**Kick-off: toddler's pedal tricycle**

Our range stops at ride-ons without pedals, and parents buy a first pedal vehicle elsewhere. We want a tricycle for one child of two to four years, with a toy car's front at the handlebar and a small basket behind. There are no electrics. We plan 60,000 a year.

**Use**
- It is ridden on level floors and paths at 5 to 35 °C, and is sometimes left in the rain.
- The rider weighs up to 25 kg, either seated or with full weight on one pedal. Nothing may bend permanently.
- The backrest takes 200 N rearwards, and the basket 2 kg.
- Someone will wrench the handlebar: 17 N·m against the end of its travel must do no lasting damage.

**Targets**
- The seat is 260 to 340 mm above the floor.
- One turn of the pedals moves it 700 to 900 mm.
- The steering stops between 40 and 50 degrees each way.
- A flat pedal clears the floor by at least 30 mm at any steering angle.
- Overall it is at most 800 mm long, 500 mm wide and 650 mm high, to stand in a hallway.
- It weighs at most 4.5 kg, so that a parent can carry it home in one hand.
- It passes EN 71-1, with special care over finger traps.
- An adult finishes the assembly at home with a screwdriver and ordinary spanners.

**Cost**
The factory cost, carton included, should stay below 16 euros. Let this settle any choice where two solutions both work.

**Means**
We have the usual shops of a maker of children's vehicles: plastics moulding and blow moulding, sheet and tube work, welding, painting, some machining, and a packing line. Regular suppliers cover castings, wire goods, rubber and foam, turned parts, plating, textiles, printing, bearings and standard hardware.

# The design

**One turn of the feet**

The travel per turn nearly settles the drive. If the pedals turn the front wheel directly, 700 to 900 mm means a wheel of 223 to 286 mm diameter, which fits under a child's hands. A chain to the rear would allow any wheel, but it adds two sprockets, a chain, a guard and a new finger trap, and the cost target rules it out. I take a front wheel of 254 mm: π × 254 = 798 mm a turn. The rear wheels can be smaller, at 182 mm, which leaves room for the basket above their axle.

The worst load on the drive is 250 N on one pedal. The middle of the tread is 146 mm from the centre plane and the outer end of the crank bearing is at 74 mm, so the rod sees 250 × 72 = 18 N·m there. In an 8 mm rod (section modulus 50 mm³) that is 358 MPa. If the crank is level and the wheel is blocked, 250 × 42 = 10.5 N·m of torque joins it, and the combined stress is about 400 MPa. Mild steel at 235 MPa would need a 10 mm rod, over half as heavy again. I choose 8 mm bright-drawn C45, which yields at about 565 MPa, bent cold from one piece with an inside radius of one diameter. Separate crank arms would need two joints that can work loose.

The wheel still has to be driven. A bend in the middle of the rod rises about 18 mm off the axis, so the torque pushes there with some 580 N. A bare rod would press that into the plastic along a narrow line. Two PP insert halves therefore close round the bend and fill a slot in the hub. Two covers squeeze the insert's ends onto the rod, centre the wheel and shut the slot.

The same pedal load tries to roll the fork sideways with 250 × 146 = 36.5 N·m. The fork legs stand 112 mm apart, so each bearing carries about 330 N. The bearings are nylon blocks with 36 mm of bore. A bore that long cannot pass the crank's bends, so each block is two identical halves, pegged together round the rod and plugged into the leg.

**A frame from few tubes**

One 38 x 1.2 mm tube runs from the head tube to a cross tube on the rear axle. A seated rider puts 250 × 141/480 = 73 N on the front wheel, so the tube bends with at most 73 × 339 = 25 N·m, or 20 MPa. A 25 mm tube would pass at 49 MPa, but the 36.5 N·m from a pedal also twists the backbone, and it would twist nearly four times as far. The tube has one bend of 13 degrees. A straight tube would meet the level of the seat rails about 40 mm further forward and lengthen the 16 mm hoop that carries the seat.

The seat's pan lies at 298 mm. A push of 200 N on the backrest acts about 100 mm above the rails and levers over a rib 21 mm behind the two bolts, which pulls them with some 950 N together. M6 is ample: even a class 4.8 screw bears 6 kN. The backrest gets a rolled rim for stiffness, and an oval opening to carry the tricycle by.

The rear axle is 8 mm rod in two plastic plugs. Each wheel turns by itself, so the tricycle can corner. The lock nuts tighten against shoulders on the axle and leave the wheels their end play.

For tyres I compare solid rubber with EVA foam. The front tyre has about 1,500 mm² of section on a 680 mm mean circumference, which is 1.1 kg in rubber. That alone would break the mass limit. Air tyres add valves, tubes and punctures. Foam it is, stretched into a channel in the rim.

**Hands, steering stop and small fingers**

The steering axis leans back 18 degrees. This brings the grips 413 × sin 18° = 128 mm towards the child and gives 41 mm of trail, which steadies the wheel. The price is that the wheel leans when steered, and a pedal dips.

The 25 mm fork stem turns in two plastic bushes; ball bearings would work too, but cost decides. The top bush is nylon. Between 20 and 5 °C, HDPE shrinks about 0.08 mm more than steel across the 37 mm bore, which is the whole press fit, and nylon shrinks about half that. The lower bush can be HDPE, because its flange is shut in between the head tube and the mudguard.

The handlebar's post goes 64 mm into the stem. A steel clamp closes the slit stem onto it, and a key screw through clamp, stem and post backs up the friction. The clamp's ears also serve as the steering stop: they meet the ends of a notch in the head tube at 45 degrees each way. With a 1.5 mm wall in S235 I estimate that the notch's root would start to yield near 9 N·m, so the head tube has 2.5 mm in S355, good for 9 × 2.5/1.5 × 355/235 = 23 N·m. At 17 N·m and about 20 mm radius they close with 850 N, which would crush a finger. A cover snaps under the ears, and two ribs fence its open underside.

The car's front is a PP shell and back, screwed together round the handlebar, with a black windscreen and clear polycarbonate lenses.

**Sixty thousand a year**

The frame, fork and handlebar are S235 tube, but for the S355 head tube: sawn, bent, notched, welded in jigs and powder coated. No tube bends tighter than two diameters on its centreline, and plastics go on after the oven. At this volume injection moulds pay for every plastic piece. They ask for even walls of about 2 to 4 mm, draft, and cored hubs with ribs in place of lumps. The seat's mould opens 20 degrees off vertical, so the backrest's opening needs no slide. The axle is turned and threaded, and the clamp is wrapped from strip and drilled afterwards. Screws, nuts, washers and the capped push nuts that hold the pedals are bought.

**Order of assembly**

Press the bushes into the frame, then fit plugs, axle, tyred rear wheels, washers and nuts. Lay the insert round the crank, thread the tyred front wheel and covers along the rod, and screw the covers. Peg the bearings together, plug them into the fork and fit the cross screws, pedal collars and pedals. Drop the mudguard over the stem.

The adult at home passes the fork up through the head tube, adds the clamp and the handlebar, fits the key screw with the cover slid up, tightens the clamp and snaps the cover down. Console, basket and seat follow.

**Held against the brief**

- Seat height: met, 298 mm (260 to 340).
- Travel per turn: met, 798 mm (700 to 900).
- Steering stop: met, 45 degrees each way (40 to 50).
- Pedal clearance: met unladen (30 mm). It is 74 mm straight ahead. At full lock the wheel leans 12.6 degrees with its axle at 125.1 mm, which leaves 125.1 − (42 + 11) × cos 12.6° − 182 × sin 12.6° = about 34 mm. Under the rider it isn't shown: the foam tyre may sink only some 3.5 mm, so its sink has to be measured, and the throw shortened if it is more. A pedal that hangs on edge still clears by about 18 mm. A crank throw of 58 mm would leave a flat pedal only about 18 mm at full lock. A steeper steering axis would help too, but I keep the reach and give up 28% of the leverage.
- Size: met, about 715 x 446 x 590 mm, over the basket's rim and the grips (800 x 500 x 650).
- Mass: met, 4.0 kg (4.5).
- Rider seated: to be tested. The backbone has 20 MPa and the axle 38 MPa (88 N × 21.5 mm), but I have not worked out the hoop and the moulded seat.
- Rider on one pedal: to be tested. The crank holds in mid-tread, but weight on the tread's outer edge (250 × 108 = 27 N·m, with the torque about 565 MPa) brings it to its yield point. The fork stem has 67 MPa (36.5 N·m on 545 mm³), but the stem's weld and the edges of the bushes see more, and the lower bush may creep under a lasting load; these are still to be worked out. Jumping at twice body weight would bend the crank. The rod must therefore grow to 10 mm, which brings the jump to about 410 MPa in mid-tread.
- Backrest and basket loads: to be tested.
- 17 N·m on the handlebar: to be tested. I estimate that the notch's root starts to yield locally near 23 N·m, about a third above the load.
- EN 71-1: to be tested. I estimate that the fence at the steering stop keeps out a 5 mm rod. The test house should also probe the 15 mm gap between crank arm and bearing block. Arms set 7 mm further in would leave 8 mm, which admits a child's finger and can trap it; 15 mm passes the standard's 12 mm rod even with the crank's 0.8 mm of side float and a bend 1 mm out.
- Rain and 5 to 35 °C: not shown. The crank's paint will wear off in its bearings, so a rust test has to settle its finish, and the fits have to be tried hot and cold.
- Home assembly: met, with cross-head screwdrivers of sizes 2 and 3 and two 10 mm spanners.
- Cost: not costed. Direct drive, plain bushes, a one-piece crank and few tubes serve it, but parts, labour and carton must be priced against the 16 euros before release.

Other weak spots: the windscreen is soft and gives way by some 30 mm to a hard push at its top, so its frame must be stiffened; the press fits of bushes and hub covers are light, so they are also keyed or screwed; and the 6.6 mm seat bolt holes leave 4.7 mm beside them in the 16 mm hoop, whose stress there is an open sum.

design.py (build123d, millimetres) builds the pieces and their assembly, and ends with product, the parts list, where each made piece names the folder of its shop programs. Its other words: bodies: what moves as one, the first standing still; joins: how the copies of a body hold; joints: a tree, each at 0 in the pose drawn; holds_by: the pair that keeps a setting, or hand, or load; flexible: thin and springy; stops: copies that meet at the end of a range; rolls: how it runs on the floor; order: each copy with the way it comes from, and how far; show: about six seconds of the product at work; along: threaded on before the wire is fixed; seat: steadied by a rider; carries: the load of its use; yearly: how many are made in a year; spec: the ratings, loads, sizes and flows of such a product; aside: pushed off its place meanwhile. Part 1 of 2:

FILE: design.py
"""Toddler's pedal tricycle with a car-shaped console. It runs toward -x."""
from functools import cache
from itertools import accumulate
from math import asin, atan2, cos, degrees, hypot, pi, radians, sin, sqrt, tan

from build123d import *


# Layout. Pieces that steer are measured from the front axle, with z up the steering axis.
FRONT_R, REAR_R, WHEELBASE, HALF_TRACK = 127, 91, 480, 190
RAKE, STEER, CRANK_TURN, PEDAL_TURNS = 18, 21, 18, (-84, 55)
LOCK, LOCK_H, LOCK_R = 45, 7, 2  # steering stop each way, and the notch in the head tube that makes it
WALL, TUBE_WALL, PLAY, TIGHT, WELD_GAP = 2.4, 1.2, 0.3, 0.08, 0.04
M5_HOLE, M6_HOLE, PILOT = 5.5, 6.6, 3.2
LAND, DRAFT = 2.6, 0.8  # a moulded seat locates on a short land without draft

# Frame
HEAD_D, HEAD_WALL, HEAD_Z, HEAD_L, JOINT_Z = 42, 2.5, 183, 63, 212
BACKBONE_D, BACKBONE_BEND, SLOPES = 38, 150, (23, 36)
CROSS_D, CROSS_L = 35, 328
HOOP_D, HOOP_BEND, RAIL_Y, RAIL_Z, RAIL_END, FOOT_X, FOOT_Y = 16, 32, 40, 282, 404, 374, 10
KEY_D = 6
HEAD_HOLES = [(0, KEY_D), (JOINT_Z - HEAD_Z, 5)]  # key notch for the lower bush, and a weld vent
BUSH_FLANGE, BUSH_L, BUSH_RELIEF = 2.5, 19, 5
BUSH_PLAY = 0.8  # on the bare stem; the powder coat and the press fit take about half of it
AXLE_D, AXLE_L, AXLE_THREAD, PLUG_L, PLUG_NOSE, WASHER_T = 8, 440, 6, 18, 4.5, 1.6

# Fork and handlebar
FORK_D, LEG_Y, LEG_TIP, BOW_Z, LEG_SCREW_Z = 25, 56, 15, 102, 29
STEM_WALL, STEM_FOOT, STEM_TOP, NOTCH_SLOPE, SLIT_W, SLIT_L = 1.3, 163, 271, 8, 3, 26
BAR_D, BAR_BEND, BAR_Z, BAR_FLAT, BAR_RISE_Y, GRIP_Z, BAR_END = 22, 60, 400, 38, 108, 413, 218
POST_FOOT, POST_KNEE, POST_LEAN = 207, 315, 9
CLAMP_T, CLAMP_H, EAR_GAP, EAR_END, CLAMP_BOLT_X, EAR_BEND = 3, 22, 3, 30, 23, 4
KEY_SCREW, KEY_HOLE, KEY_SLOT_L = 6, 6.2, 9  # the screw through clamp, fork stem and post
COVER_Z, COVER_R, COVER_H = 243, 23.8, 38
SLEEVE_GAP = 1.2  # between the cover's sleeve and the fork stem, so that the hook always snaps home
COVER_BULGE = [(0, 46, 17), (12, 45, 16.5), (24, 40.5, 15.5), (33, 25, 11)]  # z, reach, half width
HOOK_W, HOOK_T, HOOK_GAP, HOOK_CATCH, HOOK_TAPER = 10, 2, 0.5, 1.5, 3  # the cover's hook under the clamp's ears
FENCE_X, FENCE_Y, FENCE_L, FENCE_T, FENCE_SLANT = 30, 7.8, 10, 1.1, 22  # ribs beside the hook, just clear of the clamp's nut
GRIP_Y, GRIP_L, GRIP_D, GRIP_END_D, GRIP_CUP = 125, 98, 28, 35, 6

# Drive
ROD_D, ROD_BEND, THROW, ARM_Y, ARM_SLANT = 8, 12, 42, 93, 2
KINK_Y, KINK_H = 18, 28  # the bend that drives the hub
INSERT_R, INSERT_T, SLEEVE_D, SLEEVE_END = 24.7, 7, 13, 35
BLOCK_D, BLOCK_L, BLOCK_TOP = 28, 36, 42
BLOCK_RIB_Y, PEG_Z, PEG_D = 10.5, -8.6, 2.5
PEDAL_Y, PEDAL_L, PEDAL_W, PEDAL_H, PEDAL_WALL, PEDAL_RIB = 110, 72, 60, 22, 3.8, 39
COLLAR_D, COLLAR_L, CAP_D, CAP_H = 15, 8.5, 16, 11

# Wheels
TYRE_HALF, CROWN_R, TREAD, RIM_HALF, CHANNEL, STRETCH = 23, 50, 2, 21, 8, 0.022
FRONT_LIP, REAR_LIP, FRONT_NOTCHES, REAR_NOTCHES = 99, 74, 18, 16
FRONT_HUB_R, FRONT_HUB_HALF, SPIGOT, REAR_HUB_R, REAR_HUB_TOP = 28, 24, 5, 20, 19
HUB_SCREW_X, FEED_X, FEED_D = 17.5, -16, 3.2
SPOKES, SPOKE_TOP, WEB, REAR_TURN = 3, 15, -7, 81
FRONT_SPOKE = [(20, 18), (58, 2), (98, -20), (98, 28), (58, 50), (20, 78)]  # radius, angle
REAR_SPOKE = [(14, -18), (38, -26), (72, -22), (72, 22), (38, 26), (14, 18)]
FRONT_MARK, REAR_MARK = (58, 26, 24), (41, 0, 18)  # radius, angle, length

# Mudguard: z, nose x, tail x, half width
GUARD = [(86, -87, 121, 60), (108, -81, 106, 57), (122, -75, 92, 54), (136, -64, 75, 48), (148, -47, 56, 38), (157, -28, 37, 26), (162, -13, 15, 12)]
GUARD_EDGE = [(-95, 129), (-52, 121), (-19, 126), (-17, 113), (17, 113), (19, 120), (60, 108), (125, 92)]

# Seat, on the frame: edge of the flat pan (x, y), crest of the rim (x, y, z), depth of the skirt
PAN_Z, SEAT_WALL, ROLL_R, SEAT_BOLT_X, WELL_DEPTH, SEAT_PULL = 298, 3, 12, 339, 5, 20
SEAT = [(264, 0, 244, 0, 303, 18), (264, 35, 243, 42, 302, 17), (270, 60, 251, 78, 300, 16), (290, 78, 281, 103, 302, 21), (321, 87, 319, 116, 310, 27),
        (353, 87, 359, 118, 329, 25), (379, 75, 399, 105, 355, 21), (394, 52, 435, 80, 379, 19), (399, 26, 458, 43, 392, 18), (400, 0, 465, 0, 396, 18)]
SEAT_BASE, CROSS_RIBS, LONG_RIBS, RIB_DEPTH = PAN_Z - 55, (-48, -20, 18), (8, 26, 54), 23
HANDLE_AT, HANDLE_SIZE, HANDLE_DROOP, HANDLE_R, BACK_LEAN = (437, 0, 345), (24, 69), 19, 9, 36

# Basket, from the rear axle: floor (x, y), top of the wall (x, y)
BASKET_Z, BASKET_H, BASKET_SCREW_Y, BASKET_RIM = 25, 66, 45, 10
BASKET = [(-2, 0, -64, 0), (-7, 17, -67, 28), (-18, 33, -72, 64), (-24, 46, -71, 101), (-23, 57, -62, 125), (-15, 65, -42, 138), (-2, 65, -17, 134),
          (11, 56, 5, 114), (20, 44, 25, 88), (32, 36, 50, 78), (44, 28, 75, 58), (53, 16, 90, 32), (57, 0, 96, 0)]

# Console: x, sweep of the corners, half width, bottom z, top z
CONSOLE = [(-113, 0, 59, 343, 378), (-105, 0.6, 67, 336, 385), (-97, 1, 75, 331, 392), (-90, 1, 79.5, 328, 398), (-79, 0.9, 82, 325, 406),
           (-62, 0.6, 83.5, 322.5, 417), (-40, 0.3, 84.5, 321, 427), (-12, 0.1, 85.5, 320, 433), (35, 0, 87, 319, 438)]
NOSE_X, NOSE_R, WAIST_Z, CREASE = -97, 175, 365, [(-98, 33), (-8, 60)]
SCREEN_X, SCREEN_Z, SCREEN_LEAN, SCREEN_R, SCREEN_W, SCREEN_H, FRAME = -24, 431, 34, 165, 62, 54, 5
PANE_FOOT = SCREEN_Z + 2
GATE_ROOM, GATE_POCKET_W = 0.7, 6  # for the vestige of a gate
CONSOLE_EDGE = [(-43, 310), (-4, 385), (-1, 396), (2, 423), (6, 440), (12, 458), (20, 482), (24, 505)]
LAMP, LAMP_TOP, LAMP_RISE = [(-8, 380), (20, 382), (42, 390), (58, 408), (-8, 408)], 391, 15
LAMP_Y, LAMP_SCREW, SCREEN_SCREW = 40, (60, 387), (30, 444)
SPLIT_X, BACK_X, BAR_SCREW_Y, POST_SCREW_Z = -56, 22, 23, 363
CONSOLE_SCREWS = [(46, POST_SCREW_Z), (BAR_SCREW_Y, 345)]
BACK_W, BACK_Z, NOTCH_R, NOTCH_Z = 156, (331, 427), 13, 408.5

AXLE_Z = FRONT_R - (FRONT_R - CROWN_R) * (1 - cos(asin(sin(radians(RAKE)) * sin(radians(STEER)))))
HEAD = Pos(0, 0, AXLE_Z) * Rot(0, RAKE, 0)
REAR = Pos(WHEELBASE, 0, REAR_R)
JOINT = (HEAD * Pos(0, 0, JOINT_Z)).position
FALL = [Vector(cos(radians(a)), 0, -sin(radians(a))) for a in SLOPES]
KNEE = JOINT + FALL[0] * ((REAR.position - JOINT).cross(FALL[1]).Y / FALL[0].cross(FALL[1]).Y)
FOOT = REAR.position - FALL[1] * ((WHEELBASE - FOOT_X) / FALL[1].X)
HOOP_X = JOINT.X + (JOINT.Z + (BACKBONE_D + HOOP_D) / 2 / FALL[0].X - RAIL_Z) / tan(radians(SLOPES[0])) + RAIL_Y
CROWN_Z, COLLAR_Z, CLAMP_Z = BOW_Z + LEG_Y, HEAD_Z - BUSH_FLANGE, HEAD_Z + HEAD_L + BUSH_FLANGE + PLAY
BAR_X = -(BAR_Z - POST_KNEE) * tan(radians(POST_LEAN))
POST_WAY = Vector(BAR_X, 0, BAR_Z - POST_KNEE).normalized()
POST_SEAT = Vector(BAR_D / 2 / POST_WAY.Z - (POST_SCREW_Z - POST_KNEE) * tan(radians(POST_LEAN)), 0, POST_SCREW_Z)
CLAMP_MID, EAR_HALF = CLAMP_Z + CLAMP_H / 2, EAR_GAP / 2 + CLAMP_T
PEDAL_TUBE = PEDAL_L - PEDAL_WALL - CAP_H - 2 * PLAY
ROD_END = PEDAL_Y + PEDAL_TUBE + CAP_H - 3
SHOULDER_Y = HALF_TRACK + REAR_HUB_TOP + PLAY
PULL = Vector(-sin(radians(SEAT_PULL)), 0, cos(radians(SEAT_PULL)))
HANDLE_FACE = Vector(-cos(radians(BACK_LEAN)), 0, sin(radians(BACK_LEAN)))
SIDES = (-1, 1)
UP = (Align.CENTER, Align.CENTER, Align.MIN)
CUT, KEEP = Mode.SUBTRACT, Mode.INTERSECT


def polar(r, angle):
    return r * cos(radians(angle)), r * sin(radians(angle))


def rod(at, way, d, length, draft=0):
    """A round bar or hole from a point; with draft it widens along the way."""
    plane = Plane(at, z_dir=way)
    return Solid.make_cone(d / 2, d / 2 + length * tan(radians(draft)), length, plane) if draft else Solid.make_cylinder(d / 2, length, plane)


def turned(points):
    """An outline of (radius, z), revolved about z."""
    return Solid.revolve(Face(Wire.make_polygon([(r, 0, z) for r, z in points])), 360, Axis.Z)


def across(points, width=400):
    """A side outline of (x, z), drawn across y."""
    return Solid.extrude(Face(Wire.make_polygon([(x, -width / 2, z) for x, z in points])), (0, width, 0))


def ring(points):
    return Wire([Edge.make_spline(points, periodic=True, parameters=list(range(len(points) + 1)))])


def patches(rows, count):
    """A smooth solid through closed rows of points, its skin in so many strips."""
    def section(row):
        n, loop = len(row) // count, [*row, *row[:2]]
        ways = [(loop[j + 1] - row[j - 1]) / 2 for j in range(0, len(row) + 1, n)]
        return Wire([Edge.make_spline(loop[k * n:k * n + n + 1], ways[k:k + 2], parameters=list(range(n + 1)), scale=False) for k in range(count)])
    return Solid.make_loft([section(row) for row in rows])


def both_sides(half):
    """A closed row of points from its half at +y."""
    return half + [Vector(p.X, -p.Y, p.Z) for p in half[-2:0:-1]]


def full(angle, n):
    """A point of a unit outline that is round at n = 2 and squarer above."""
    c, s = polar(1, angle)
    r = (abs(c) ** n + abs(s) ** n) ** (-1 / n)
    return r * c, r * s


def at_parameter(edge, u):
    return Vector(edge.geom_adaptor().Value(u))


def even(grid, count=22):
    """Rows of points at even steps along smooth curves through the given rows: a loft through uneven ones bulges."""
    run = [0, *accumulate(sum((q - p).length for p, q in zip(a, b)) for a, b in zip(grid, grid[1:]))]
    curves = [Edge.make_spline(list(column), parameters=[r / run[-1] for r in run]) for column in zip(*grid)]
    return [[at_parameter(curve, k / (count - 1)) for curve in curves] for k in range(count)]


def inset(grid, depth, axis):
    """Rows of points moved into the body by depth; the end rows stay flat across the axis."""
    rows = []
    for i, row in enumerate(grid):
        before, after = grid[max(i - 1, 0)], grid[min(i + 1, len(grid) - 1)]
        normals = [((row[(j + 1) % len(row)] - p).normalized() + (p - row[j - 1]).normalized()).cross(after[j] - before[j]).normalized() for j, p in enumerate(row)]
        if axis and i in (0, len(grid) - 1):
            normals = [(n - axis * n.dot(axis)) / (1 - n.dot(axis) ** 2) for n in normals]
        rows.append([p - n * depth for p, n in zip(row, normals)])
    return rows


def bent(points, radius):
    with BuildLine() as line:
        FilletPolyline(*points, radius=radius)
    return line.wire()


def tube(path, d, wall=0):
    with BuildPart() as part:
        with BuildSketch(Plane(path @ 0, z_dir=path % 0)):
            Circle(d / 2)
            if wall:
                Circle(d / 2 - wall, mode=CUT)
        sweep(path=path)
    return part.part


# ---- Frame: steel tube, MIG welded

def backbone_path():
    return bent([p - REAR.position for p in (JOINT, KNEE, REAR.position)], BACKBONE_BEND)


def make_backbone():
    with BuildPart() as part:
        add(tube(backbone_path(), BACKBONE_D, TUBE_WALL))
        with Locations(REAR.inverse() * HEAD * Pos(0, 0, JOINT_Z)):
            Cylinder(HEAD_D / 2 + WELD_GAP, HEAD_L, mode=CUT)
        Cylinder(CROSS_D / 2 + WELD_GAP, CROSS_L, rotation=(90, 0, 0), mode=CUT)
    return part.part


def ear_track(half):
    """The wedge that ears of this half width sweep from lock to lock."""
    apex = Vector(-half / sin(radians(LOCK)), 0)
    return [apex, apex + polar(HEAD_D, -LOCK), apex + polar(HEAD_D, LOCK)]


def make_head_tube():
    """The ends of the notch in its top stop the clamp's ears, under the cover."""
    with BuildPart() as part:
        Cylinder(HEAD_D / 2, HEAD_L + LOCK_H, align=UP)
        Cylinder(HEAD_D / 2 - HEAD_WALL, HEAD_L + LOCK_H, align=UP, mode=CUT)
        with BuildPart(mode=CUT) as notch:
            with BuildSketch(Plane.XY.offset(HEAD_L)):
                Polygon(*ear_track(EAR_HALF), align=None)
            extrude(amount=LOCK_H)
            fillet(notch.edges().group_by(Axis.Z)[0], LOCK_R)
        for z, d in HEAD_HOLES:
            add(rod((0, 0, z), (1, 0, 0), d, HEAD_D), mode=CUT)
    return part.part


def make_cross_tube():
    with BuildPart() as part:
        with BuildSketch(Plane.XZ):
            Circle(CROSS_D / 2)
            Circle(CROSS_D / 2 - TUBE_WALL, mode=CUT)
        extrude(amount=CROSS_L / 2, both=True)
        add([rod((0, s * BASKET_SCREW_Y, 0), (0, 0, 1), PILOT, CROSS_D) for s in SIDES], mode=CUT)
        add([rod((0, s * CROSS_L / 2, 0), (1, 0, 0), KEY_D, CROSS_D) for s in SIDES], mode=CUT)  # key notches for the plugs
    return part.part


def hoop_path():
    """A bow on the backbone, two rails under the seat, and two legs."""
    at = Vector(SEAT_BOLT_X, 0, RAIL_Z)
    sides = [[Vector(HOOP_X, s * RAIL_Y, RAIL_Z) - at, Vector(RAIL_END, s * RAIL_Y, RAIL_Z) - at, FOOT + (0, s * FOOT_Y, 0) - at] for s in SIDES]
    bow = Edge.make_three_point_arc(sides[0][0], Vector(HOOP_X - RAIL_Y, 0, RAIL_Z) - at, sides[1][0])
    return Wire([*bent(sides[0][::-1], HOOP_BEND).edges(), bow, *bent(sides[1], HOOP_BEND).edges()])


def make_seat_hoop():
    with BuildPart() as part:
        add(tube(hoop_path(), HOOP_D, TUBE_WALL))
        add(rod(FOOT - (SEAT_BOLT_X, 0, RAIL_Z) - FALL[1] * 30, FALL[1], BACKBONE_D, 60), mode=CUT)
        with Locations(*[(0, s * RAIL_Y) for s in SIDES]):
            Cylinder(M6_HOLE / 2, 2 * HOOP_D, mode=CUT)
    return part.part


def sector(inner, outer, start, end):
    a, m, b = start, (start + end) / 2, end
    return Face(Wire([Edge.make_line(polar(inner, a), polar(outer, a)), Edge.make_three_point_arc(*(polar(outer, t) for t in (a, m, b))),
                      Edge.make_line(polar(outer, b), polar(inner, b)), Edge.make_three_point_arc(*(polar(inner, t) for t in (b, m, a)))]))


def tube_key(seat, z, side):
    """A half-round key beside a flange, for the notch in a tube's end."""
    with BuildPart() as part:
        with BuildSketch(Plane.YZ.offset(seat - 1)):
            with Locations((0, z)):
                Circle((KEY_D - PLAY) / 2)
                Rectangle(KEY_D, KEY_D, align=(Align.CENTER, side), mode=KEEP)
        extrude(amount=TUBE_WALL + 0.8)
    return part.part


BUSH_SEAT = (HEAD_D + TIGHT) / 2 - HEAD_WALL
BUSH_POCKETS = (FORK_D / 2 + 2.5, BUSH_SEAT - 1.8)


def steering_bush(flange):
    """A full ring, pressed into the head tube. Its mouth is relieved, clear of the stem's slit."""
    seat, bore = BUSH_SEAT, (FORK_D + BUSH_PLAY) / 2
    with BuildPart() as part:
        add(turned([(0, 0), (seat - 0.05, 0), (seat, BUSH_FLANGE), (seat, BUSH_FLANGE + LAND), (seat - 0.25, BUSH_L - 2), (seat - 0.6, BUSH_L), (0, BUSH_L)]))
        add(flange)
        add(turned([(0, 0), (bore + 0.4, 0), (bore + 0.3, BUSH_RELIEF - 0.5), (bore, BUSH_RELIEF), (bore + 0.14, BUSH_L), (0, BUSH_L)]), mode=CUT)
        pocket = extrude(sector(*BUSH_POCKETS, 3, 42), BUSH_L - 2, dir=(0, 0, 1), taper=DRAFT, mode=Mode.PRIVATE)
        with PolarLocations(0, 8):
            add(pocket, mode=CUT)
    return part.part


def make_head_bush():
    """Its ribs stand back from the thrust face, so that the mudguard's gate passes under them."""
    with BuildPart() as part:
        add(steering_bush([rod((0, 0, 0), (0, 0, 1), HEAD_D + 0.4, BUSH_FLANGE, -1), tube_key(BUSH_SEAT, BUSH_FLANGE, Align.MIN)]))
        with BuildSketch():
            Circle(BUSH_POCKETS[1])
            Circle(BUSH_POCKETS[0], mode=CUT)
        extrude(amount=GATE_ROOM, mode=CUT)
    return part.part


def make_top_bush():
    """Nylon, which stays tight in the steel tube in the cold. Its flange lies in the head tube's notch, which keys it."""
    with BuildPart() as flange:
        with BuildSketch():
            Circle(HEAD_D / 2)
            Polygon(*ear_track(EAR_HALF - LOCK_R), align=None, mode=KEEP)
        extrude(amount=BUSH_FLANGE)
    return steering_bush(flange.part)


def make_axle_plug():
    """Closes the cross tube and carries the axle. It spaces the wheel, which shuts it in."""
    seat, bore = (CROSS_D - PLAY) / 2 - TUBE_WALL, (AXLE_D + PLAY) / 2
    with BuildPart() as part:
        add(turned([(bore + 0.2, 1 - PLUG_L), (bore + 1, -PLUG_L), (seat - 0.7, -PLUG_L), (seat - 0.2, 2 - PLUG_L), (seat, -LAND), (seat, 0), (CROSS_D / 2, 0), (CROSS_D / 2 - 0.05, WALL),
                    (bore + 3.2, WALL), (bore + 3, PLUG_NOSE), (bore, PLUG_NOSE), (bore, PLUG_NOSE - LAND)]))
        add(tube_key(seat, 0, Align.MAX))
        for a in range(0, 360, 90):
            extrude(sector(bore + 2.2, seat - 1.9, a + 6, a + 84).moved(Pos(0, 0, -PLUG_L)), PLUG_L, dir=(0, 0, 1), taper=DRAFT, mode=CUT)
    return part.part


def make_rear_axle():
    """The nuts tighten their washers against its shoulders, which leave the wheels their end play."""
    with BuildPart() as part:
        Cylinder(AXLE_THREAD / 2, AXLE_L, rotation=(90, 0, 0))
        chamfer(part.edges().filter_by(GeomType.CIRCLE), 0.5)
        Cylinder(AXLE_D / 2, 2 * SHOULDER_Y, rotation=(90, 0, 0))
    return part.part


# ---- Fork and handlebar

def fork_path():
    with BuildLine(Plane.YZ) as line:
        Line((-LEG_Y, LEG_TIP), (-LEG_Y, BOW_Z))
        ThreePointArc((-LEG_Y, BOW_Z), (0, CROWN_Z), (LEG_Y, BOW_Z))
        Line((LEG_Y, BOW_Z), (LEG_Y, LEG_TIP))
    return line.wire()


def make_fork_bow():
    with BuildPart() as part:
        add(tube(fork_path(), FORK_D, TUBE_WALL))
        with Locations(*[(0, s * LEG_Y, LEG_SCREW_Z) for s in SIDES]):
            Cylinder(M5_HOLE / 2, 2 * FORK_D, rotation=(0, 90, 0), mode=CUT)
    return part.part


def stem_notches():
    """The foot is notched from each side, along the slope of the bow."""
    ways = [Vector(0, *polar(1, a)) for a in (-NOTCH_SLOPE, 180 + NOTCH_SLOPE)]
    return [(Vector(0, 0, BOW_Z + LEG_Y / cos(radians(NOTCH_SLOPE))) - way * 2, way) for way in ways]


def make_fork_stem():
    with BuildPart() as part:
        with BuildSketch(Plane.XY.offset(STEM_FOOT)):
            Circle(FORK_D / 2)
            Circle(FORK_D / 2 - STEM_WALL, mode=CUT)
        extrude(amount=STEM_TOP - STEM_FOOT)
        add([rod(at, way, FORK_D, FORK_D) for at, way in stem_notches()], mode=CUT)
        with BuildSketch(Plane.YZ):  # slot for the key screw, so that the clamp can be set down on the bush
            with Locations((0, CLAMP_MID)):
                SlotOverall(KEY_SLOT_L, KEY_HOLE, rotation=90)
        extrude(amount=-FORK_D, mode=CUT)
        with BuildSketch(Plane.YZ):  # slit for the clamp
            with Locations((0, STEM_TOP)):
                SlotOverall(2 * SLIT_L, SLIT_W, rotation=90)
        extrude(amount=FORK_D, mode=CUT)
    return part.part


def bar_path():
    half = [(BAR_FLAT, 0), (BAR_RISE_Y, GRIP_Z - BAR_Z), (BAR_END, GRIP_Z - BAR_Z)]
    return bent([(0, -y, z) for y, z in half[::-1]] + [(0, y, z) for y, z in half], BAR_BEND)


def make_handlebar():
    with BuildPart() as part:
        add(tube(bar_path(), BAR_D, TUBE_WALL))
        add([rod((0, s * BAR_SCREW_Y, 0), (1, 0, 0), PILOT, BAR_D) for s in SIDES], mode=CUT)
    return part.part


def post_path():
    knee, top = Vector(0, 0, POST_KNEE), Vector(BAR_X, 0, BAR_Z)
    return bent([(0, 0, POST_FOOT), knee, top - (top - knee).normalized() * 5], BAR_BEND)

def make_handlebar_post():
    with BuildPart() as part:
        add(tube(post_path(), BAR_D, TUBE_WALL))
        add(rod((BAR_X, -BAR_D, BAR_Z), (0, 1, 0), BAR_D, 2 * BAR_D), mode=CUT)
        add(rod(POST_SEAT + (2, 0, 0), (-1, 0, 0), PILOT, 8), mode=CUT)
        add(rod((0, 0, CLAMP_MID), (-1, 0, 0), KEY_HOLE, BAR_D), mode=CUT)  # for the key screw
    return part.part


NECK = 1  # straight between the wrap and each ear
REACH = FORK_D / 2 + CLAMP_T + EAR_BEND
WRAP_START = degrees(asin((EAR_HALF + EAR_BEND) / hypot(REACH, NECK)) + atan2(NECK, REACH))

EAR_L = EAR_END - polar(REACH, WRAP_START)[0] - polar(NECK, WRAP_START)[1]


def clamp_path():
    with BuildLine() as line:
        last = PolarLine((EAR_END, (EAR_GAP + CLAMP_T) / 2), EAR_L, 180)
        for radius, angle, straight in ((EAR_BEND, WRAP_START - 90, NECK), (FORK_D / 2, 360 - 2 * WRAP_START, NECK), (EAR_BEND, WRAP_START - 90, EAR_L)):
            arc = JernArc(last @ 1, last % 1, radius + CLAMP_T / 2, angle)
            last = Line(arc @ 1, arc @ 1 + (arc % 1) * straight)
    return line.wire()


def make_clamp():
    """A strip wrapped round the slit stem, with two ears for the bolt and a thread for the key screw."""
    with BuildPart() as part:
        with BuildSketch(Plane.YZ.offset(EAR_END)):
            with Locations(((EAR_GAP + CLAMP_T) / 2, 0)):
                Rectangle(CLAMP_T, CLAMP_H)
        sweep(path=clamp_path())
        add([rod((CLAMP_BOLT_X, -FORK_D, 0), (0, 1, 0), M6_HOLE, 2 * FORK_D), rod((0, 0, 0), (-1, 0, 0), KEY_SCREW, FORK_D)], mode=CUT)
    return part.part


def cover_body(depth):
    r, h = COVER_R - depth, COVER_H - depth
    with BuildPart() as part:
        with BuildSketch(Plane.XZ) as side:
            Polygon((0, 0), (r + 0.8, 0), (r, 4), (r - 1.5, h), (0, h), align=None)
            fillet(side.vertices().group_by(Axis.Y)[-1].sort_by(Axis.X)[-1], 13 - depth)
        revolve()
        for z, reach, half in COVER_BULGE:
            with BuildSketch(Plane.XY.offset(z - depth * z / COVER_H)):
                RectangleRounded(reach - depth, 2 * (half - depth), 8 - depth, align=(Align.MIN, Align.CENTER))
        loft()
    return part.part


HOOK_FACE, HOOK_TIP, BARB_Z = EAR_END + HOOK_GAP, EAR_END - HOOK_CATCH, CLAMP_Z - COVER_Z


def hook_room():
    """The tapered column that the cover's hook and the slot over its barb share."""
    with BuildPart() as part:
        with BuildSketch(Plane.XY.offset(0.3)):
            with Locations((HOOK_TIP + 0.2, 0)):
                Rectangle(HOOK_FACE + HOOK_T - HOOK_TIP - 0.2, HOOK_W, align=(Align.MIN, Align.CENTER))
        extrude(amount=COVER_H, taper=-HOOK_TAPER)
    return part.part


def hook_slot():
    """The mould forms the barb through this slot in the back of the bulge."""
    return hook_room() & across([(0, BARB_Z), (HOOK_FACE, BARB_Z), (HOOK_FACE + 0.4, COVER_H), (0, COVER_H)])


def make_clamp_cover():
    """Guards the clamp and the steering stop. Three ribs in its sleeve grip the post; it is pushed down
    until a hook in its bulge snaps under the clamp's ears."""
    foot = STEM_TOP + SLEEVE_GAP - COVER_Z
    with BuildPart() as part:
        add(cover_body(0))
        add(cover_body(2), mode=CUT)
        add(rod((0, 0, foot), (0, 0, 1), FORK_D + 1.4, COVER_H - foot - 1.5, DRAFT))
        add(rod((0, 0, COVER_H), (0, 0, -1), BAR_D + 0.5, COVER_H, DRAFT), mode=CUT)
        with Locations((0, 0, COVER_H - 1)), PolarLocations((BAR_D - TIGHT) / 2 + 1, 3):
            Cone(0.8, 1, 7, align=(Align.CENTER, Align.CENTER, Align.MAX))
        with BuildPart():
            add(hook_room())
            add(cover_body(1), mode=KEEP)
            add(across([(HOOK_TIP - 0.4, 0), (HOOK_FACE + 0.2, 0), (HOOK_TIP - 0.4, BARB_Z)]), mode=CUT)  # lead-in
        with BuildPart():  # two ribs fence the bulge's open underside, and keep a child's finger out of the steering stop
            with BuildSketch(Plane.XY.offset(0.3)):
                with Locations((FENCE_X, FENCE_Y)):
                    Rectangle(FENCE_T, FENCE_L, rotation=FENCE_SLANT, align=Align.MIN)
                mirror(about=Plane.XZ)
            extrude(amount=COVER_H, taper=-0.55)
            add(cover_body(1), mode=KEEP)
        add(hook_slot(), mode=CUT)
    return part.part


def make_grip():
    knob, bore = GRIP_L - 25, BAR_D / 2 - 0.5
    with BuildPart() as part:
        with BuildSketch(Plane.XZ):
            with BuildLine():
                Polyline((bore, GRIP_CUP), (GRIP_END_D / 2 - 2.5, 0), (GRIP_END_D / 2, 0), (GRIP_END_D / 2, 3.5))
                RadiusArc((GRIP_END_D / 2, 3.5), (GRIP_D / 2 - 0.8, 11), -9)
                ThreePointArc((GRIP_D / 2 - 0.8, 11), (GRIP_D / 2, 42), (GRIP_D / 2 - 0.8, knob - 3))
                ThreePointArc((GRIP_D / 2 - 0.8, knob - 3), (GRIP_END_D / 2, knob + 9), (GRIP_END_D / 2 - 4, GRIP_L - 5))
                RadiusArc((GRIP_END_D / 2 - 4, GRIP_L - 5), (2, GRIP_L - 1), -24)
                Polyline((2, GRIP_L - 1), (1.5, GRIP_L), (0, GRIP_L), (0, BAR_END - GRIP_Y), (bore, BAR_END - GRIP_Y), (bore, GRIP_CUP))
            make_face()
            with Locations(*[(GRIP_END_D / 2 + 0.8 - 0.02 * (z - 9) ** 2, knob + z) for z in range(1, 18, 4)]):
                SlotOverall(6, 1.5, mode=CUT)
        revolve()
        with Locations((0, 0, 42)), PolarLocations(GRIP_D / 2 + 1.2, 6):
            Cylinder(2, 50, mode=CUT)
    return part.part


@cache
def guard_body(depth):
    """Dome, saddle over the fork bow, and collar."""
    grid = []
    for z, nose, tail, half in GUARD:
        units = [full(a, 2.6 if polar(1, a)[0] > 0 else 4) for a in range(0, 360, 10)]
        grid.append([Vector((nose + tail) / 2 + (tail - nose) / 2 * u, half * v * (0.88 - 0.2 * u), z) for u, v in units])
    r = FORK_D / 2 + 0.05 + WALL - depth
    with BuildPart() as part:
        add(Solid.make_loft([ring(row) for row in inset(even(grid), depth, Vector(0, 0, 1))]))
        with BuildSketch(Plane.XZ):
            with BuildLine():
                ThreePointArc((-r, CROWN_Z), (0, CROWN_Z + r), (r, CROWN_Z))
                Polyline((r, CROWN_Z), (r + 1.5, BOW_Z), (-r - 1.5, BOW_Z), (-r, CROWN_Z))
            make_face()
        revolve(axis=Axis((0, 0, BOW_Z), (1, 0, 0)))
        add(turned([(0, BOW_Z + 35), (HEAD_D / 2 + 2.5 - depth, BOW_Z + 35), (HEAD_D / 2 + 0.3 - depth, COLLAR_Z - depth), (0, COLLAR_Z - depth)]))
    return part.part


def guard_trim():
    return across([(GUARD_EDGE[0][0], 0), *GUARD_EDGE, (GUARD_EDGE[-1][0], 0)])


def make_mudguard():
    """Straddles the fork bow, which turns it; its collar carries the lower head bush."""
    with BuildPart() as part:
        add(guard_body(0))
        add([guard_body(WALL), guard_trim()], mode=CUT)
        add(rod((0, 0, CROWN_Z), (0, 0, 1), FORK_D + 0.4, 40), mode=CUT)
    return part.part


# ---- Drive

KINK = [(0, -KINK_Y, 0), (0, 0, KINK_H), (0, KINK_Y, 0)]


def crank_path():
    arm = [(ARM_Y, 0), (ARM_Y + ARM_SLANT, THROW), (ROD_END, THROW)]
    return bent([(0, -y, -z) for y, z in arm[::-1]] + KINK + [(0, y, z) for y, z in arm], ROD_BEND)


def make_crank():
    with BuildPart() as part:
        add(tube(crank_path(), ROD_D))
        chamfer(part.faces().filter_by(GeomType.PLANE).edges(), 0.5)
    return part.part


def make_pedal_collar():
    """Slid down the spindle until the flare of its bore seats on the crank's bend, it gives the pedal a square shoulder."""
    with BuildPart() as part:
        add(rod((0, 0, 0), (0, -1, 0), COLLAR_D, COLLAR_L, -1))
        add(rod((0, 0, 0), (0, -1, 0), ROD_D + 0.2, COLLAR_L, DRAFT), mode=CUT)
        add(tube(crank_path(), ROD_D + 0.06).moved(Pos(0, PLAY - PEDAL_Y, -THROW)), mode=CUT)
    return part.part


def make_hub_insert():
    """Two halves close round the crank's middle bend and fill the hub's slot; the covers squeeze their ends onto the rod."""
    half = FRONT_HUB_HALF - SPIGOT - 0.1
    path = lambda end: bent([(0, -end, 0), *KINK, (0, end, 0)], ROD_BEND)
    with BuildPart() as part:
        with BuildSketch(Plane.YZ):
            Rectangle(2 * half, 3 * INSERT_R)
        extrude(amount=INSERT_T, taper=DRAFT)
        Cylinder(INSERT_R, 3 * half, rotation=(90, 0, 0), mode=KEEP)
        with BuildSketch(Plane.YZ.offset(WALL)):
            RectangleRounded(2 * (half - WALL), 2 * (INSERT_R - 3.4), 1)
        extrude(amount=INSERT_T, taper=-DRAFT, mode=CUT)
        add(tube(path(SLEEVE_END), SLEEVE_D))
        add(tube(path(FRONT_HUB_HALF + 1), ROD_D + PLAY), mode=CUT)
        add([rod((0, s * SLEEVE_END, 0), (0, -s, 0), ROD_D, SLEEVE_END - FRONT_HUB_HALF) for s in SIDES], mode=CUT)
        split(bisect_by=Plane.YZ)
    return part.part


def block_body(depth):
    """Barrel and plug of a bearing block on one side of its split; the ends lean for draft."""
    plug, end, top = (FORK_D - PLAY) / 2 - TUBE_WALL - depth, BLOCK_L / 2 - depth, BLOCK_TOP - depth
    collar = plug if depth else FORK_D / 2
    with BuildPart() as part:
        with BuildSketch(Plane.YZ):
            Polygon((-end, -BLOCK_D), (end, -BLOCK_D), (end, top), (-end, top), align=None)
        extrude(amount=BLOCK_D, taper=1)
        with BuildPart(mode=KEEP):
            Cylinder(BLOCK_D / 2 - depth, 2 * BLOCK_L, rotation=(90, 0, 0))
            add(turned([(0, 0), (collar, 0), (collar, LEG_TIP - 0.1 * depth), (plug, LEG_TIP), (plug, top - 2), (plug - 1.5, top + 1), (0, top + 1)]))
    return part.part


def make_bearing_half():
    """Two cored halves are pegged together round the crank and plug into a fork leg. Two walls carry the bore from end to end,
    with grease pockets between them."""
    with BuildPart() as part:
        add(block_body(0))
        with BuildPart(mode=CUT):
            add(block_body(2.8))
            add([rod((0, 0, LEG_SCREW_Z), (1, 0, 0), 10, FORK_D, 1), rod((0, -BLOCK_RIB_Y, PEG_Z), (1, 0, 0), PEG_D + 3, BLOCK_D, 1)], mode=CUT)
            for y, z, width, height in [*[(0, s * 4.2, BLOCK_L, 3.6) for s in SIDES], *[(s * BLOCK_RIB_Y, 0, 2.8, BLOCK_D) for s in SIDES]]:
                with BuildSketch(Plane.YZ):
                    with Locations((y, z)):
                        Rectangle(width, height)
                extrude(amount=BLOCK_D / 2, taper=-0.6, mode=CUT)
        Cylinder((ROD_D + PLAY) / 2, BLOCK_L, rotation=(90, 0, 0), mode=CUT)
        add([rod((0, 0, LEG_SCREW_Z), (1, 0, 0), M5_HOLE, FORK_D, DRAFT), rod((0, -BLOCK_RIB_Y, PEG_Z), (1, 0, 0), PEG_D, 6)], mode=CUT)
        add(rod((0, BLOCK_RIB_Y, PEG_Z), (-1, 0, 0), PEG_D + TIGHT, LAND))
    return part.part


CRADLE = Pos(0, PEDAL_L - PEDAL_WALL - 4, 0)


def make_pedal():
    """An open frame round a ribbed sleeve, along y from its inner face. The capped push nut is laid in a cradle before the sleeve,
    and the outer wall drives it onto the spindle and shuts it in."""
    w, bore = PEDAL_W / 2, ROD_D + PLAY
    with BuildPart() as part:
        with BuildSketch() as plan:
            Polygon((8 - w, 0), (w - 8, 0), (w, 14), (w, PEDAL_L - 14), (w - 8, PEDAL_L), (8 - w, PEDAL_L), (-w, PEDAL_L - 14), (-w, 14), align=None)
            fillet(plan.vertices(), 9)
        extrude(amount=PEDAL_H / 2, both=True, taper=1)
        with BuildSketch():
            add(offset(plan.sketch, -PEDAL_WALL, mode=Mode.PRIVATE))
            for s in SIDES:  # two ribs, bowed towards each other
                with Locations((0, PEDAL_RIB + s * 84)):
                    add(Face(Wire.make_circle(82), [Wire.make_circle(79.6)]), mode=CUT)
        extrude(amount=PEDAL_H / 2, both=True, taper=-1, mode=CUT)
        with Locations(*[(x, y, s * PEDAL_H / 2) for x in (-18, -9, 0, 9, 18) for y in (0, PEDAL_L) for s in SIDES]):
            Cylinder(2, 10, rotation=(90, 0, 0), mode=CUT)
        with BuildPart():
            with Locations(CRADLE * Pos(0, 0, -CAP_D / 2)):
                Box(9, 10, 4.6)
            add(rod((0, 0, 0), (0, 1, 0), CAP_D + 2 * PLAY, PEDAL_L), mode=CUT)
        add([rod((0, 0, 0), (0, 1, 0), bore + 5.2, PEDAL_TUBE), rod((0, PEDAL_TUBE, 0), (0, -1, 0), CAP_D, WALL)])
        with Locations(*[(0, y) for y in (13, 19, 25, 31, 49)]):
            Torus(bore / 2 + 2.4, 1.3, rotation=(90, 0, 0))
        add(rod((0, PEDAL_TUBE, 0), (0, -1, 0), bore, PEDAL_TUBE, 0.55), mode=CUT)
    return part.part


# ---- Wheels, about z

def crown(radius, arc, half, inner):
    """A tyre's section: a crown of that arc over the points of one side."""
    side = [*inner, (radius - arc + sqrt(arc ** 2 - half ** 2), half)]
    with BuildSketch(Plane.XZ) as section:
        with BuildLine():
            Polyline(*[(r, -z) for r, z in side[::-1]], *side)
            ThreePointArc(side[-1], (radius, 0), (side[-1][0], -half))
        make_face()
    return section.sketch.face()


def tyre_keys(lip):
    """Two ribs across the rim's channel, which keep the tyre from creeping round."""
    key = Solid.extrude(Face(Wire.make_polygon([(lip - CHANNEL - r, y, 3 - RIM_HALF) for r, y in ((2.3, -1.8), (-3, -1), (-3, 1), (2.3, 1.8))])), (0, 0, 2 * RIM_HALF - 6))
    return [key.rotate(Axis.Z, a) for a in (0, 180)]


def tyre(radius, lip, count):
    """EVA foam, stretched into the rim. Long and short V notches alternate on each shoulder."""
    bore = [(lip - CHANNEL, RIM_HALF - 5), (lip, RIM_HALF - 2), (lip, TYRE_HALF - 2)]
    section = crown(radius, CROWN_R, TYRE_HALF, [(r * (1 - STRETCH), z) for r, z in bore])
    with BuildPart() as notches:
        for step, tip, width in ((0.27, 3, 8), (0.77, 9, 5.5)):
            with BuildSketch(Plane.YZ.rotated((0, 0, step * 360 / count)).offset(lip)):
                Polygon((-1.2, tip), (1.2, tip), (width, TYRE_HALF + 1), (-width, TYRE_HALF + 1), align=None)
            extrude(amount=radius - lip + 1)
        revolve(crown(radius - TREAD, 42, TYRE_HALF + 3, [(lip - CHANNEL, TYRE_HALF + 3)]), revolution_arc=90, mode=CUT)
    with BuildPart() as part:
        revolve(section.fillet_2d(9, section.vertices().group_by(Axis.X)[-1]))
        add([Rot(0, 0, (k + flip / 180 * 0.55) * 360 / count) * Rot(flip, 0, 0) * n for k in range(count) for flip in (0, 180) for n in notches.solids()], mode=CUT)
        add(tyre_keys(lip), mode=CUT)
    return part.part


def make_front_tyre():
    return tyre(FRONT_R, FRONT_LIP, FRONT_NOTCHES)


def make_rear_tyre():
    return tyre(REAR_R, REAR_LIP, REAR_NOTCHES)


def spokes(outline, depth):
    """Drafted prisms under the spokes, smaller all round by depth."""
    p = [polar(*q) for q in outline]
    edge = Wire([Edge.make_three_point_arc(*p[:3]), Edge.make_three_point_arc(p[2], polar(outline[2][0], (outline[2][1] + outline[3][1]) / 2), p[3]),
                 Edge.make_three_point_arc(*p[3:]), Edge.make_line(p[5], p[0])])
    one = Solid.make_loft([edge.offset_2d(grow - depth, Kind.INTERSECTION).moved(Pos(0, 0, z)) for z, grow in ((-RIM_HALF - 3, 3), (RIM_HALF + 3, -0.5))], True)
    return [one.rotate(Axis.Z, k * 360 / SPOKES) for k in range(SPOKES)]


def wheel(lip, hub, hub_ends, outline):
    """A rim with a channel for the tyre, a closed web, hollow spokes, and a hub still to be cored."""
    floor, barrel, low, high = lip - CHANNEL, lip - CHANNEL - 2.6, *hub_ends
    flange = [(barrel + 0.5, RIM_HALF - 3), (lip - 2, RIM_HALF), (lip, RIM_HALF), (lip, RIM_HALF - 2), (floor, RIM_HALF - 5)]
    with BuildPart() as part:
        add(turned([(0, high), (hub - 0.3, high), (hub, SPOKE_TOP), (barrel + 0.4, SPOKE_TOP), *flange, *[(r, -z) for r, z in flange[::-1]],
                    (barrel + 0.2, WEB - WALL), (hub, WEB - WALL), (hub - 0.3, low), (0, low)]))
        add(tyre_keys(lip))
        with BuildPart(mode=CUT):
            add(turned([(hub + 0.4, WEB), (barrel, WEB), (barrel + 0.4, SPOKE_TOP), (hub, SPOKE_TOP)]))
            add(spokes(outline, 0), mode=CUT)
        with BuildPart(mode=CUT):
            add(spokes(outline, WALL))
            add(turned([(hub, WEB - WALL), (barrel + 0.2, WEB - WALL), (barrel - 0.2, SPOKE_TOP - WALL), (hub + 0.4, SPOKE_TOP - WALL)]), mode=KEEP)
    return part.part


def spoke_marks(radius, angle, length):
    """An oval groove in the face of each spoke."""
    with BuildPart() as part:
        with BuildSketch(Plane.XY.offset(SPOKE_TOP)):
            with PolarLocations(radius, SPOKES, angle):
                SlotOverall(length, 9)
                SlotOverall(length - 7, 3, mode=CUT)
        extrude(amount=-1)
    return part.part


def make_front_wheel():
    room, top, web = FRONT_HUB_R - 2.8, FRONT_HUB_HALF - SPIGOT, INSERT_T + 2.6
    with BuildPart() as part:
        add(wheel(FRONT_LIP, FRONT_HUB_R, (-FRONT_HUB_HALF, FRONT_HUB_HALF), FRONT_SPOKE))
        for s in SIDES:  # seats and screw bosses for the covers, cored pockets, and the slot for the insert
            add(rod((0, 0, s * top), (0, 0, s), 2 * room, SPIGOT), mode=CUT)
            with BuildPart(mode=CUT):
                add(rod((0, 0, s * top), (0, 0, -s), 2 * room - 0.4, top - WALL / 2, -DRAFT))
                add(across([(-web, s * top), (web, s * top), (web + 0.3, 0), (-web - 0.3, 0)]), mode=CUT)
                add(rod((HUB_SCREW_X, 0, s * top), (0, 0, -s), 8.6, top, DRAFT), mode=CUT)
            add(rod((HUB_SCREW_X, 0, s * top), (0, 0, -s), 3.4, top - WALL, -DRAFT), mode=CUT)
        add(rod((FEED_X, 0, FRONT_HUB_HALF), (0, 0, -1), FEED_D, FRONT_HUB_HALF, DRAFT))  # feed post for the gate, clear under the cover's dome
        with BuildSketch():
            Circle(INSERT_R + 0.1)
            Rectangle(2 * INSERT_T + 0.2, 2 * room, mode=KEEP)
        extrude(amount=top, both=True, taper=-0.55, mode=CUT)
        add(spoke_marks(*FRONT_MARK), mode=CUT)
    return part.part


def make_rear_wheel():
    bore, under = (AXLE_D + PLAY) / 2, REAR_HUB_TOP - WALL
    with BuildPart() as part:
        add(wheel(REAR_LIP, REAR_HUB_R, (-RIM_HALF, REAR_HUB_TOP), REAR_SPOKE))
        for a in range(0, 360, 90):  # hub cored from the inner side
            extrude(sector(bore + 2.4, REAR_HUB_R - 2.4, a + 6, a + 84).moved(Pos(0, 0, -RIM_HALF)), RIM_HALF + under, dir=(0, 0, 1), taper=DRAFT, mode=CUT)
        add([rod((0, 0, 0), (0, 0, s), 2 * bore, RIM_HALF, 0.5) for s in SIDES], mode=CUT)
        add(spoke_marks(*REAR_MARK), mode=CUT)
    return part.part


def make_hub_cover():
    """Pressed onto the insert's end and into the hub, it centres the wheel; its nose runs against the bearing block."""
    seat, nose, bore = FRONT_HUB_R - 2.8 + TIGHT / 2, LEG_Y - BLOCK_L / 2 - FRONT_HUB_HALF - 0.8, (SLEEVE_D - TIGHT) / 2
    with BuildPart() as part:
        add(turned([(seat - 2, -SPIGOT), (seat - 0.4, -SPIGOT), (seat, -WALL), (seat, 0.2), (FRONT_HUB_R, 0.2), (FRONT_HUB_R, 1.7), (FRONT_HUB_R - 2, 3), (12, 5),
                    (11.6, nose), (9.4, nose), (9.2, 6.6), (bore, 6.6), (bore, 1.2), (bore + 0.6, 0.6), (8.8, 0.6), (9, 2.6), (11, 2.5), (seat - 2.3, 0.8)]))
        add(rod((HUB_SCREW_X, 0, -SPIGOT), (0, 0, 1), 12.4, SPIGOT + 2.8, 1))  # screw well
        add([rod((HUB_SCREW_X, 0, WALL - SPIGOT), (0, 0, 1), 8.6, 10, 1), rod((HUB_SCREW_X, 0, -SPIGOT), (0, 0, 1), 4.5, WALL)], mode=CUT)
    return part.part

# ---- Seat and basket

@cache
def seat_rows():
    """For each station: from the pan up the wall, over the rolled rim and down the skirt."""
    z, columns = Vector(0, 0, 1), []
    for px, py, cx, cy, cz, _ in SEAT:
        pan, crest = Vector(px, py, PAN_Z), Vector(cx, cy, cz)
        out, run = Vector(cx - px, cy - py).normalized(), hypot(cx - px, cy - py)
        rise, fall = min(1.35 * atan2(cz - PAN_Z, run), radians(62)), radians(82 - 17 * max(out.X, 0))
        roll = [crest + (z * (cos(a) - 1) - out * sin(a)) * ROLL_R for a in (rise - (rise + fall) * k / 6 for k in range(7))]
        reach = (roll[0] - pan).length
        wall = Edge.make_bezier(pan, pan + out * 0.3 * reach, roll[0] - (out * cos(rise) + z * sin(rise)) * min(0.35 * reach, 16), roll[0])
        slant = out * cos(fall) - z * sin(fall)
        skirt = [roll[-1] + slant * s for s in (4, 9, 15, 22)]
        drop = [skirt[-1] + slant * (skirt[-1].Z - SEAT_BASE) / -slant.Z * t for t in (0.15, 0.4, 0.7, 1)]
        columns.append([at_parameter(wall, k / 8) for k in range(8)] + roll + skirt + drop)
    return even([both_sides(list(row)) for row in zip(*columns)], 36)

def opening_rows(depth):
    """A funnel through the backrest: it leaves the wall at a slight angle and rolls over into the pull."""
    wall, plane = Shell.make_loft([ring(row) for row in seat_rows()[:18]]).face(), Plane(HANDLE_AT, x_dir=(0, 1, 0), z_dir=PULL)
    columns = []
    edge = [plane.from_local_coords((HANDLE_SIZE[1] * c, HANDLE_SIZE[0] * s + HANDLE_DROOP * c * c)) for c, s in (polar(1, a) for a in range(0, 360, 20))]
    for j, at in enumerate(edge):
        out = (edge[(j + 1) % len(edge)] - edge[j - 1]).cross(PULL).normalized()
        corner, beside = (wall.find_intersection_points(Axis(at + out * k, PULL))[0][0] for k in (0, 5))
        slope = asin((beside - corner).normalized().dot(PULL)) + radians(16)
        turn = pi / 2 - slope
        centre = corner - PULL * (HANDLE_R * tan(turn / 2) + 0.6) + out * HANDLE_R
        roll = [centre + (PULL * sin(a) - out * cos(a)) * (HANDLE_R - depth) for a in (0.04 + (turn - 0.04) * k / 5 for k in range(6))]
        lead = out * cos(slope) + PULL * sin(slope)
        rise = roll[-1] + lead * 6 + PULL * 1.5
        low, high = (p + PULL * ((level - (p - Vector(HANDLE_AT)).dot(HANDLE_FACE)) / PULL.dot(HANDLE_FACE)) for p, level in ((roll[0], -32), (rise + out * 5, 42)))
        low -= (out - HANDLE_FACE * out.dot(HANDLE_FACE)) * 1.5
        columns.append([low, (low + roll[0]) / 2, (low + 5 * roll[0]) / 6, *roll, (roll[-1] + rise) / 2 - PULL * 0.3, rise, (high + 3 * rise) / 4 + out * 2.5, high])
    return even([list(row) for row in zip(*columns)], 40)


@cache
def seat_body(depth):
    """The seat as a solid, with the backrest's opening rolled over along the mould's pull."""
    rows = inset(seat_rows(), depth, None)
    for i, z in ((0, PAN_Z - depth), (-1, SEAT_BASE)):
        rows[i] = [Vector(p.X, p.Y, z) for p in rows[i]]
    solid = patches(rows, 6)
    return (solid - patches(opening_rows(depth), 3)).moved(Pos(-SEAT_BOLT_X, 0, -PAN_Z))


def seat_trim():
    """What lies under the edges of the skirt and of the opening's flange."""
    rows = [[], [], [], []]
    for px, py, cx, cy, cz, skirt in SEAT:
        out = Vector(cx - px, cy - py).normalized()
        places = (Vector(px, py, PAN_Z - RIB_DEPTH - 1) + out * 12, Vector(cx, cy, cz - skirt) - out * 4, Vector(cx, cy, cz - skirt) + out * 110, Vector(cx, cy, PAN_Z - 130) + out * 110)
        for row, p in zip(rows, places):
            row.append(p - (SEAT_BOLT_X, 0, PAN_Z))
    return Solid.make_loft([ring(both_sides(row)) for row in rows], True)


def seat_wells(grow):
    """The two bolt wells."""
    well = turned([(0, -WELL_DEPTH - grow), (6.4 + 0.7 * grow, -WELL_DEPTH - grow), (8.8 + 0.9 * grow, -grow / 2), (0, -grow / 2)])
    return [well.moved(Pos(0, s * RAIL_Y)) for s in SIDES]


def seat_ribs():
    """A grid under the pan, drafted along the pull, with saddles that bear on the hoop."""
    with BuildPart() as part:
        for x, y, length, width in [(x, 0, 0, 300) for x in CROSS_RIBS] + [(CROSS_RIBS[0] + 72, s * y, 144, 0) for y in LONG_RIBS for s in SIDES]:
            for z, thickness in ((-RIB_DEPTH, 2.1), (45, 3.5)):
                with BuildSketch(Plane.XY.offset(z)):
                    with Locations((x - z * tan(radians(SEAT_PULL)), y)):
                        Rectangle(length or thickness, width or thickness)
            loft()
        with BuildSketch(Plane.YZ):
            with Locations(*[(s * RAIL_Y, RAIL_Z - PAN_Z) for s in SIDES]):
                Circle(HOOP_D / 2)
                Trapezoid(HOOP_D + 2, 10, 85, align=(Align.CENTER, Align.MAX))
        extrude(amount=100, both=True, mode=CUT)
    return part.part


def make_seat():
    under = WELL_DEPTH + SEAT_WALL
    with BuildPart() as part:
        add(seat_body(0))
        add(seat_body(SEAT_WALL) - seat_ribs(), mode=CUT)
        add(seat_trim(), mode=CUT)
        add(seat_wells(SEAT_WALL))
        with BuildSketch():  # grain of the pan
            with GridLocations(0, 5, 1, 33):
                Rectangle(200, 3.6)
            add(Face(ring(both_sides([Vector(0.96 * (x - SEAT_BOLT_X), 0.97 * y) for x, y, *_ in SEAT]))), mode=KEEP)
            with Locations(*[(0, s * RAIL_Y) for s in SIDES]):
                Circle(10.6, mode=CUT)
        extrude(amount=0.4)
        add(seat_wells(0), mode=CUT)
        add([rod(Vector(0, s * RAIL_Y, SEAT_WALL / 2 - under) - PULL * 5, PULL, 7.2, 10) for s in SIDES], mode=CUT)
    return part.part


def basket_ring(z, grow, level=None):
    """The basket's outline at a height above its underside, moved out by grow."""
    t = (z if level is None else level) / BASKET_H
    row = both_sides([Vector(a + (c - a) * t, b + (d - b) * t, BASKET_Z + z) for a, b, c, d in BASKET])
    return [p + (row[j - 1] - row[(j + 1) % len(row)]).cross(Vector(0, 0, 1)).normalized() * grow for j, p in enumerate(row)]


def basket_body(rows):
    return Solid.make_loft([ring(basket_ring(*row)) for row in rows], True)


SLOT_ENDS, LIP, LEAN_WALL = (7, BASKET_H - 10), 7, 2.9
SLOT_PLACES = [4.9, 5.6, 6.3, 7, 9, 9.75, 10.5, 11.25, 12]


def make_basket():
    top = BASKET_H
    with BuildPart() as part:
        add(basket_body([(0, 0), (top - WALL, 0), (top - WALL, BASKET_RIM - 2, top), (top - LIP, BASKET_RIM - 1.7, top), (top - LIP, BASKET_RIM + 0.4, top), (top, BASKET_RIM, top)]))
        add(basket_body([(WALL, -LEAN_WALL), (top + 1, -LEAN_WALL)]), mode=CUT)
        low, high = (ring(basket_ring(z, -LEAN_WALL / 2)).edge() for z in SLOT_ENDS)
        slots = []
        for u in {s * u % (2 * len(BASKET) - 2) for u in SLOT_PLACES for s in SIDES}:
            a, b = at_parameter(low, u), at_parameter(high, u)
            b = Vector(b.X, b.Y, a.Z)
            a -= (b - a).normalized() * 5
            with BuildPart(mode=Mode.PRIVATE) as slot:
                with BuildSketch(Plane((a + b) / 2, x_dir=b - a)):
                    SlotOverall((b - a).length, 4.5)
                extrude(amount=BASKET_H, taper=-1.3)
            slots.append(slot.part)
        add(slots, mode=CUT)
        beads = ring(basket_ring(top, BASKET_RIM / 2 - 1))
        add([rod(beads @ (k / 64), (0, 0, 1), 4, 0.8, -45) for k in range(64)])
        for s in SIDES:  # feet that straddle the cross tube, each round a screw boss
            foot = Plane((0, s * BASKET_SCREW_Y, BASKET_Z))
            with BuildSketch(foot):
                RectangleRounded(22, 20, 3)
                RectangleRounded(17, 15, 1, mode=CUT)
            extrude(amount=-11, taper=1)
            add(rod(foot.origin, (0, 0, -1), 9.4, 11, -1))
            add(rod(foot.origin + (0, 0, WALL), (0, 0, -1), 4.5, 14, DRAFT), mode=CUT)
        Cylinder(CROSS_D / 2, CROSS_L, rotation=(90, 0, 0), mode=CUT)
    return part.part


# ---- Console

def nose(depth):
    """All that lies behind the car's front, from that depth."""
    return rod((NOSE_X + NOSE_R, 0, 300), (0, 0, 1), 2 * (NOSE_R - depth), 220)


def nose_x(y, depth=0):
    return NOSE_X + NOSE_R - sqrt((NOSE_R - depth) ** 2 - y * y)


def screen(depth):
    """All that lies behind the windscreen's leaning face, from that depth."""
    face = Pos(SCREEN_X, 0, SCREEN_Z) * Rot(0, SCREEN_LEAN, 0)
    return rod((SCREEN_R, 0, -80), (0, 0, 1), 2 * (SCREEN_R - depth), 200).moved(face)


def arch(grow, draft=0):
    """The windscreen's outline, drawn along x; its legs go down into the bonnet."""
    def outline(x, g):
        top = [Vector(x, (SCREEN_W + g) * u, SCREEN_Z + (SCREEN_H + g) * v) for u, v in (full(a, 2.3) for a in range(0, 181, 15))]
        return Wire([Edge.make_spline(top, parameters=list(range(13))), *Wire.make_polygon([top[-1], top[-1] - (0, 1, 20), top[0] - (0, -1, 20), top[0]], close=False).edges()])
    return Solid.make_loft([outline(x, grow + x * tan(radians(draft))) for x in (-50, 45)], True)


def pane(grow):
    return arch(grow).split(Plane.XY.offset(PANE_FOOT - grow)) - screen(SUNK)


@cache
def car_body(depth):
    grid = []
    for x, sweep_back, half, bottom, top in CONSOLE:
        units = [full(a, 4.5 if a < 180 else 6) for a in range(-90, 270, 10) for a in [a % 360]]
        grid.append([Vector(x + sweep_back * (half * u) ** 2 / (2 * NOSE_R), half * u, WAIST_Z + v * (top - WAIST_Z if v > 0 else WAIST_Z - bottom)) for u, v in units])
    return Solid.make_loft([ring(row) for row in inset(even(grid), depth, Vector(1, 0, 0))]).intersect(nose(depth)).solids()[0]


@cache
def console_body(depth):
    with BuildPart() as part:
        add(arch(FRAME - depth, 2))
        add(screen(depth), mode=KEEP)
        add(car_body(depth))
    return part.part
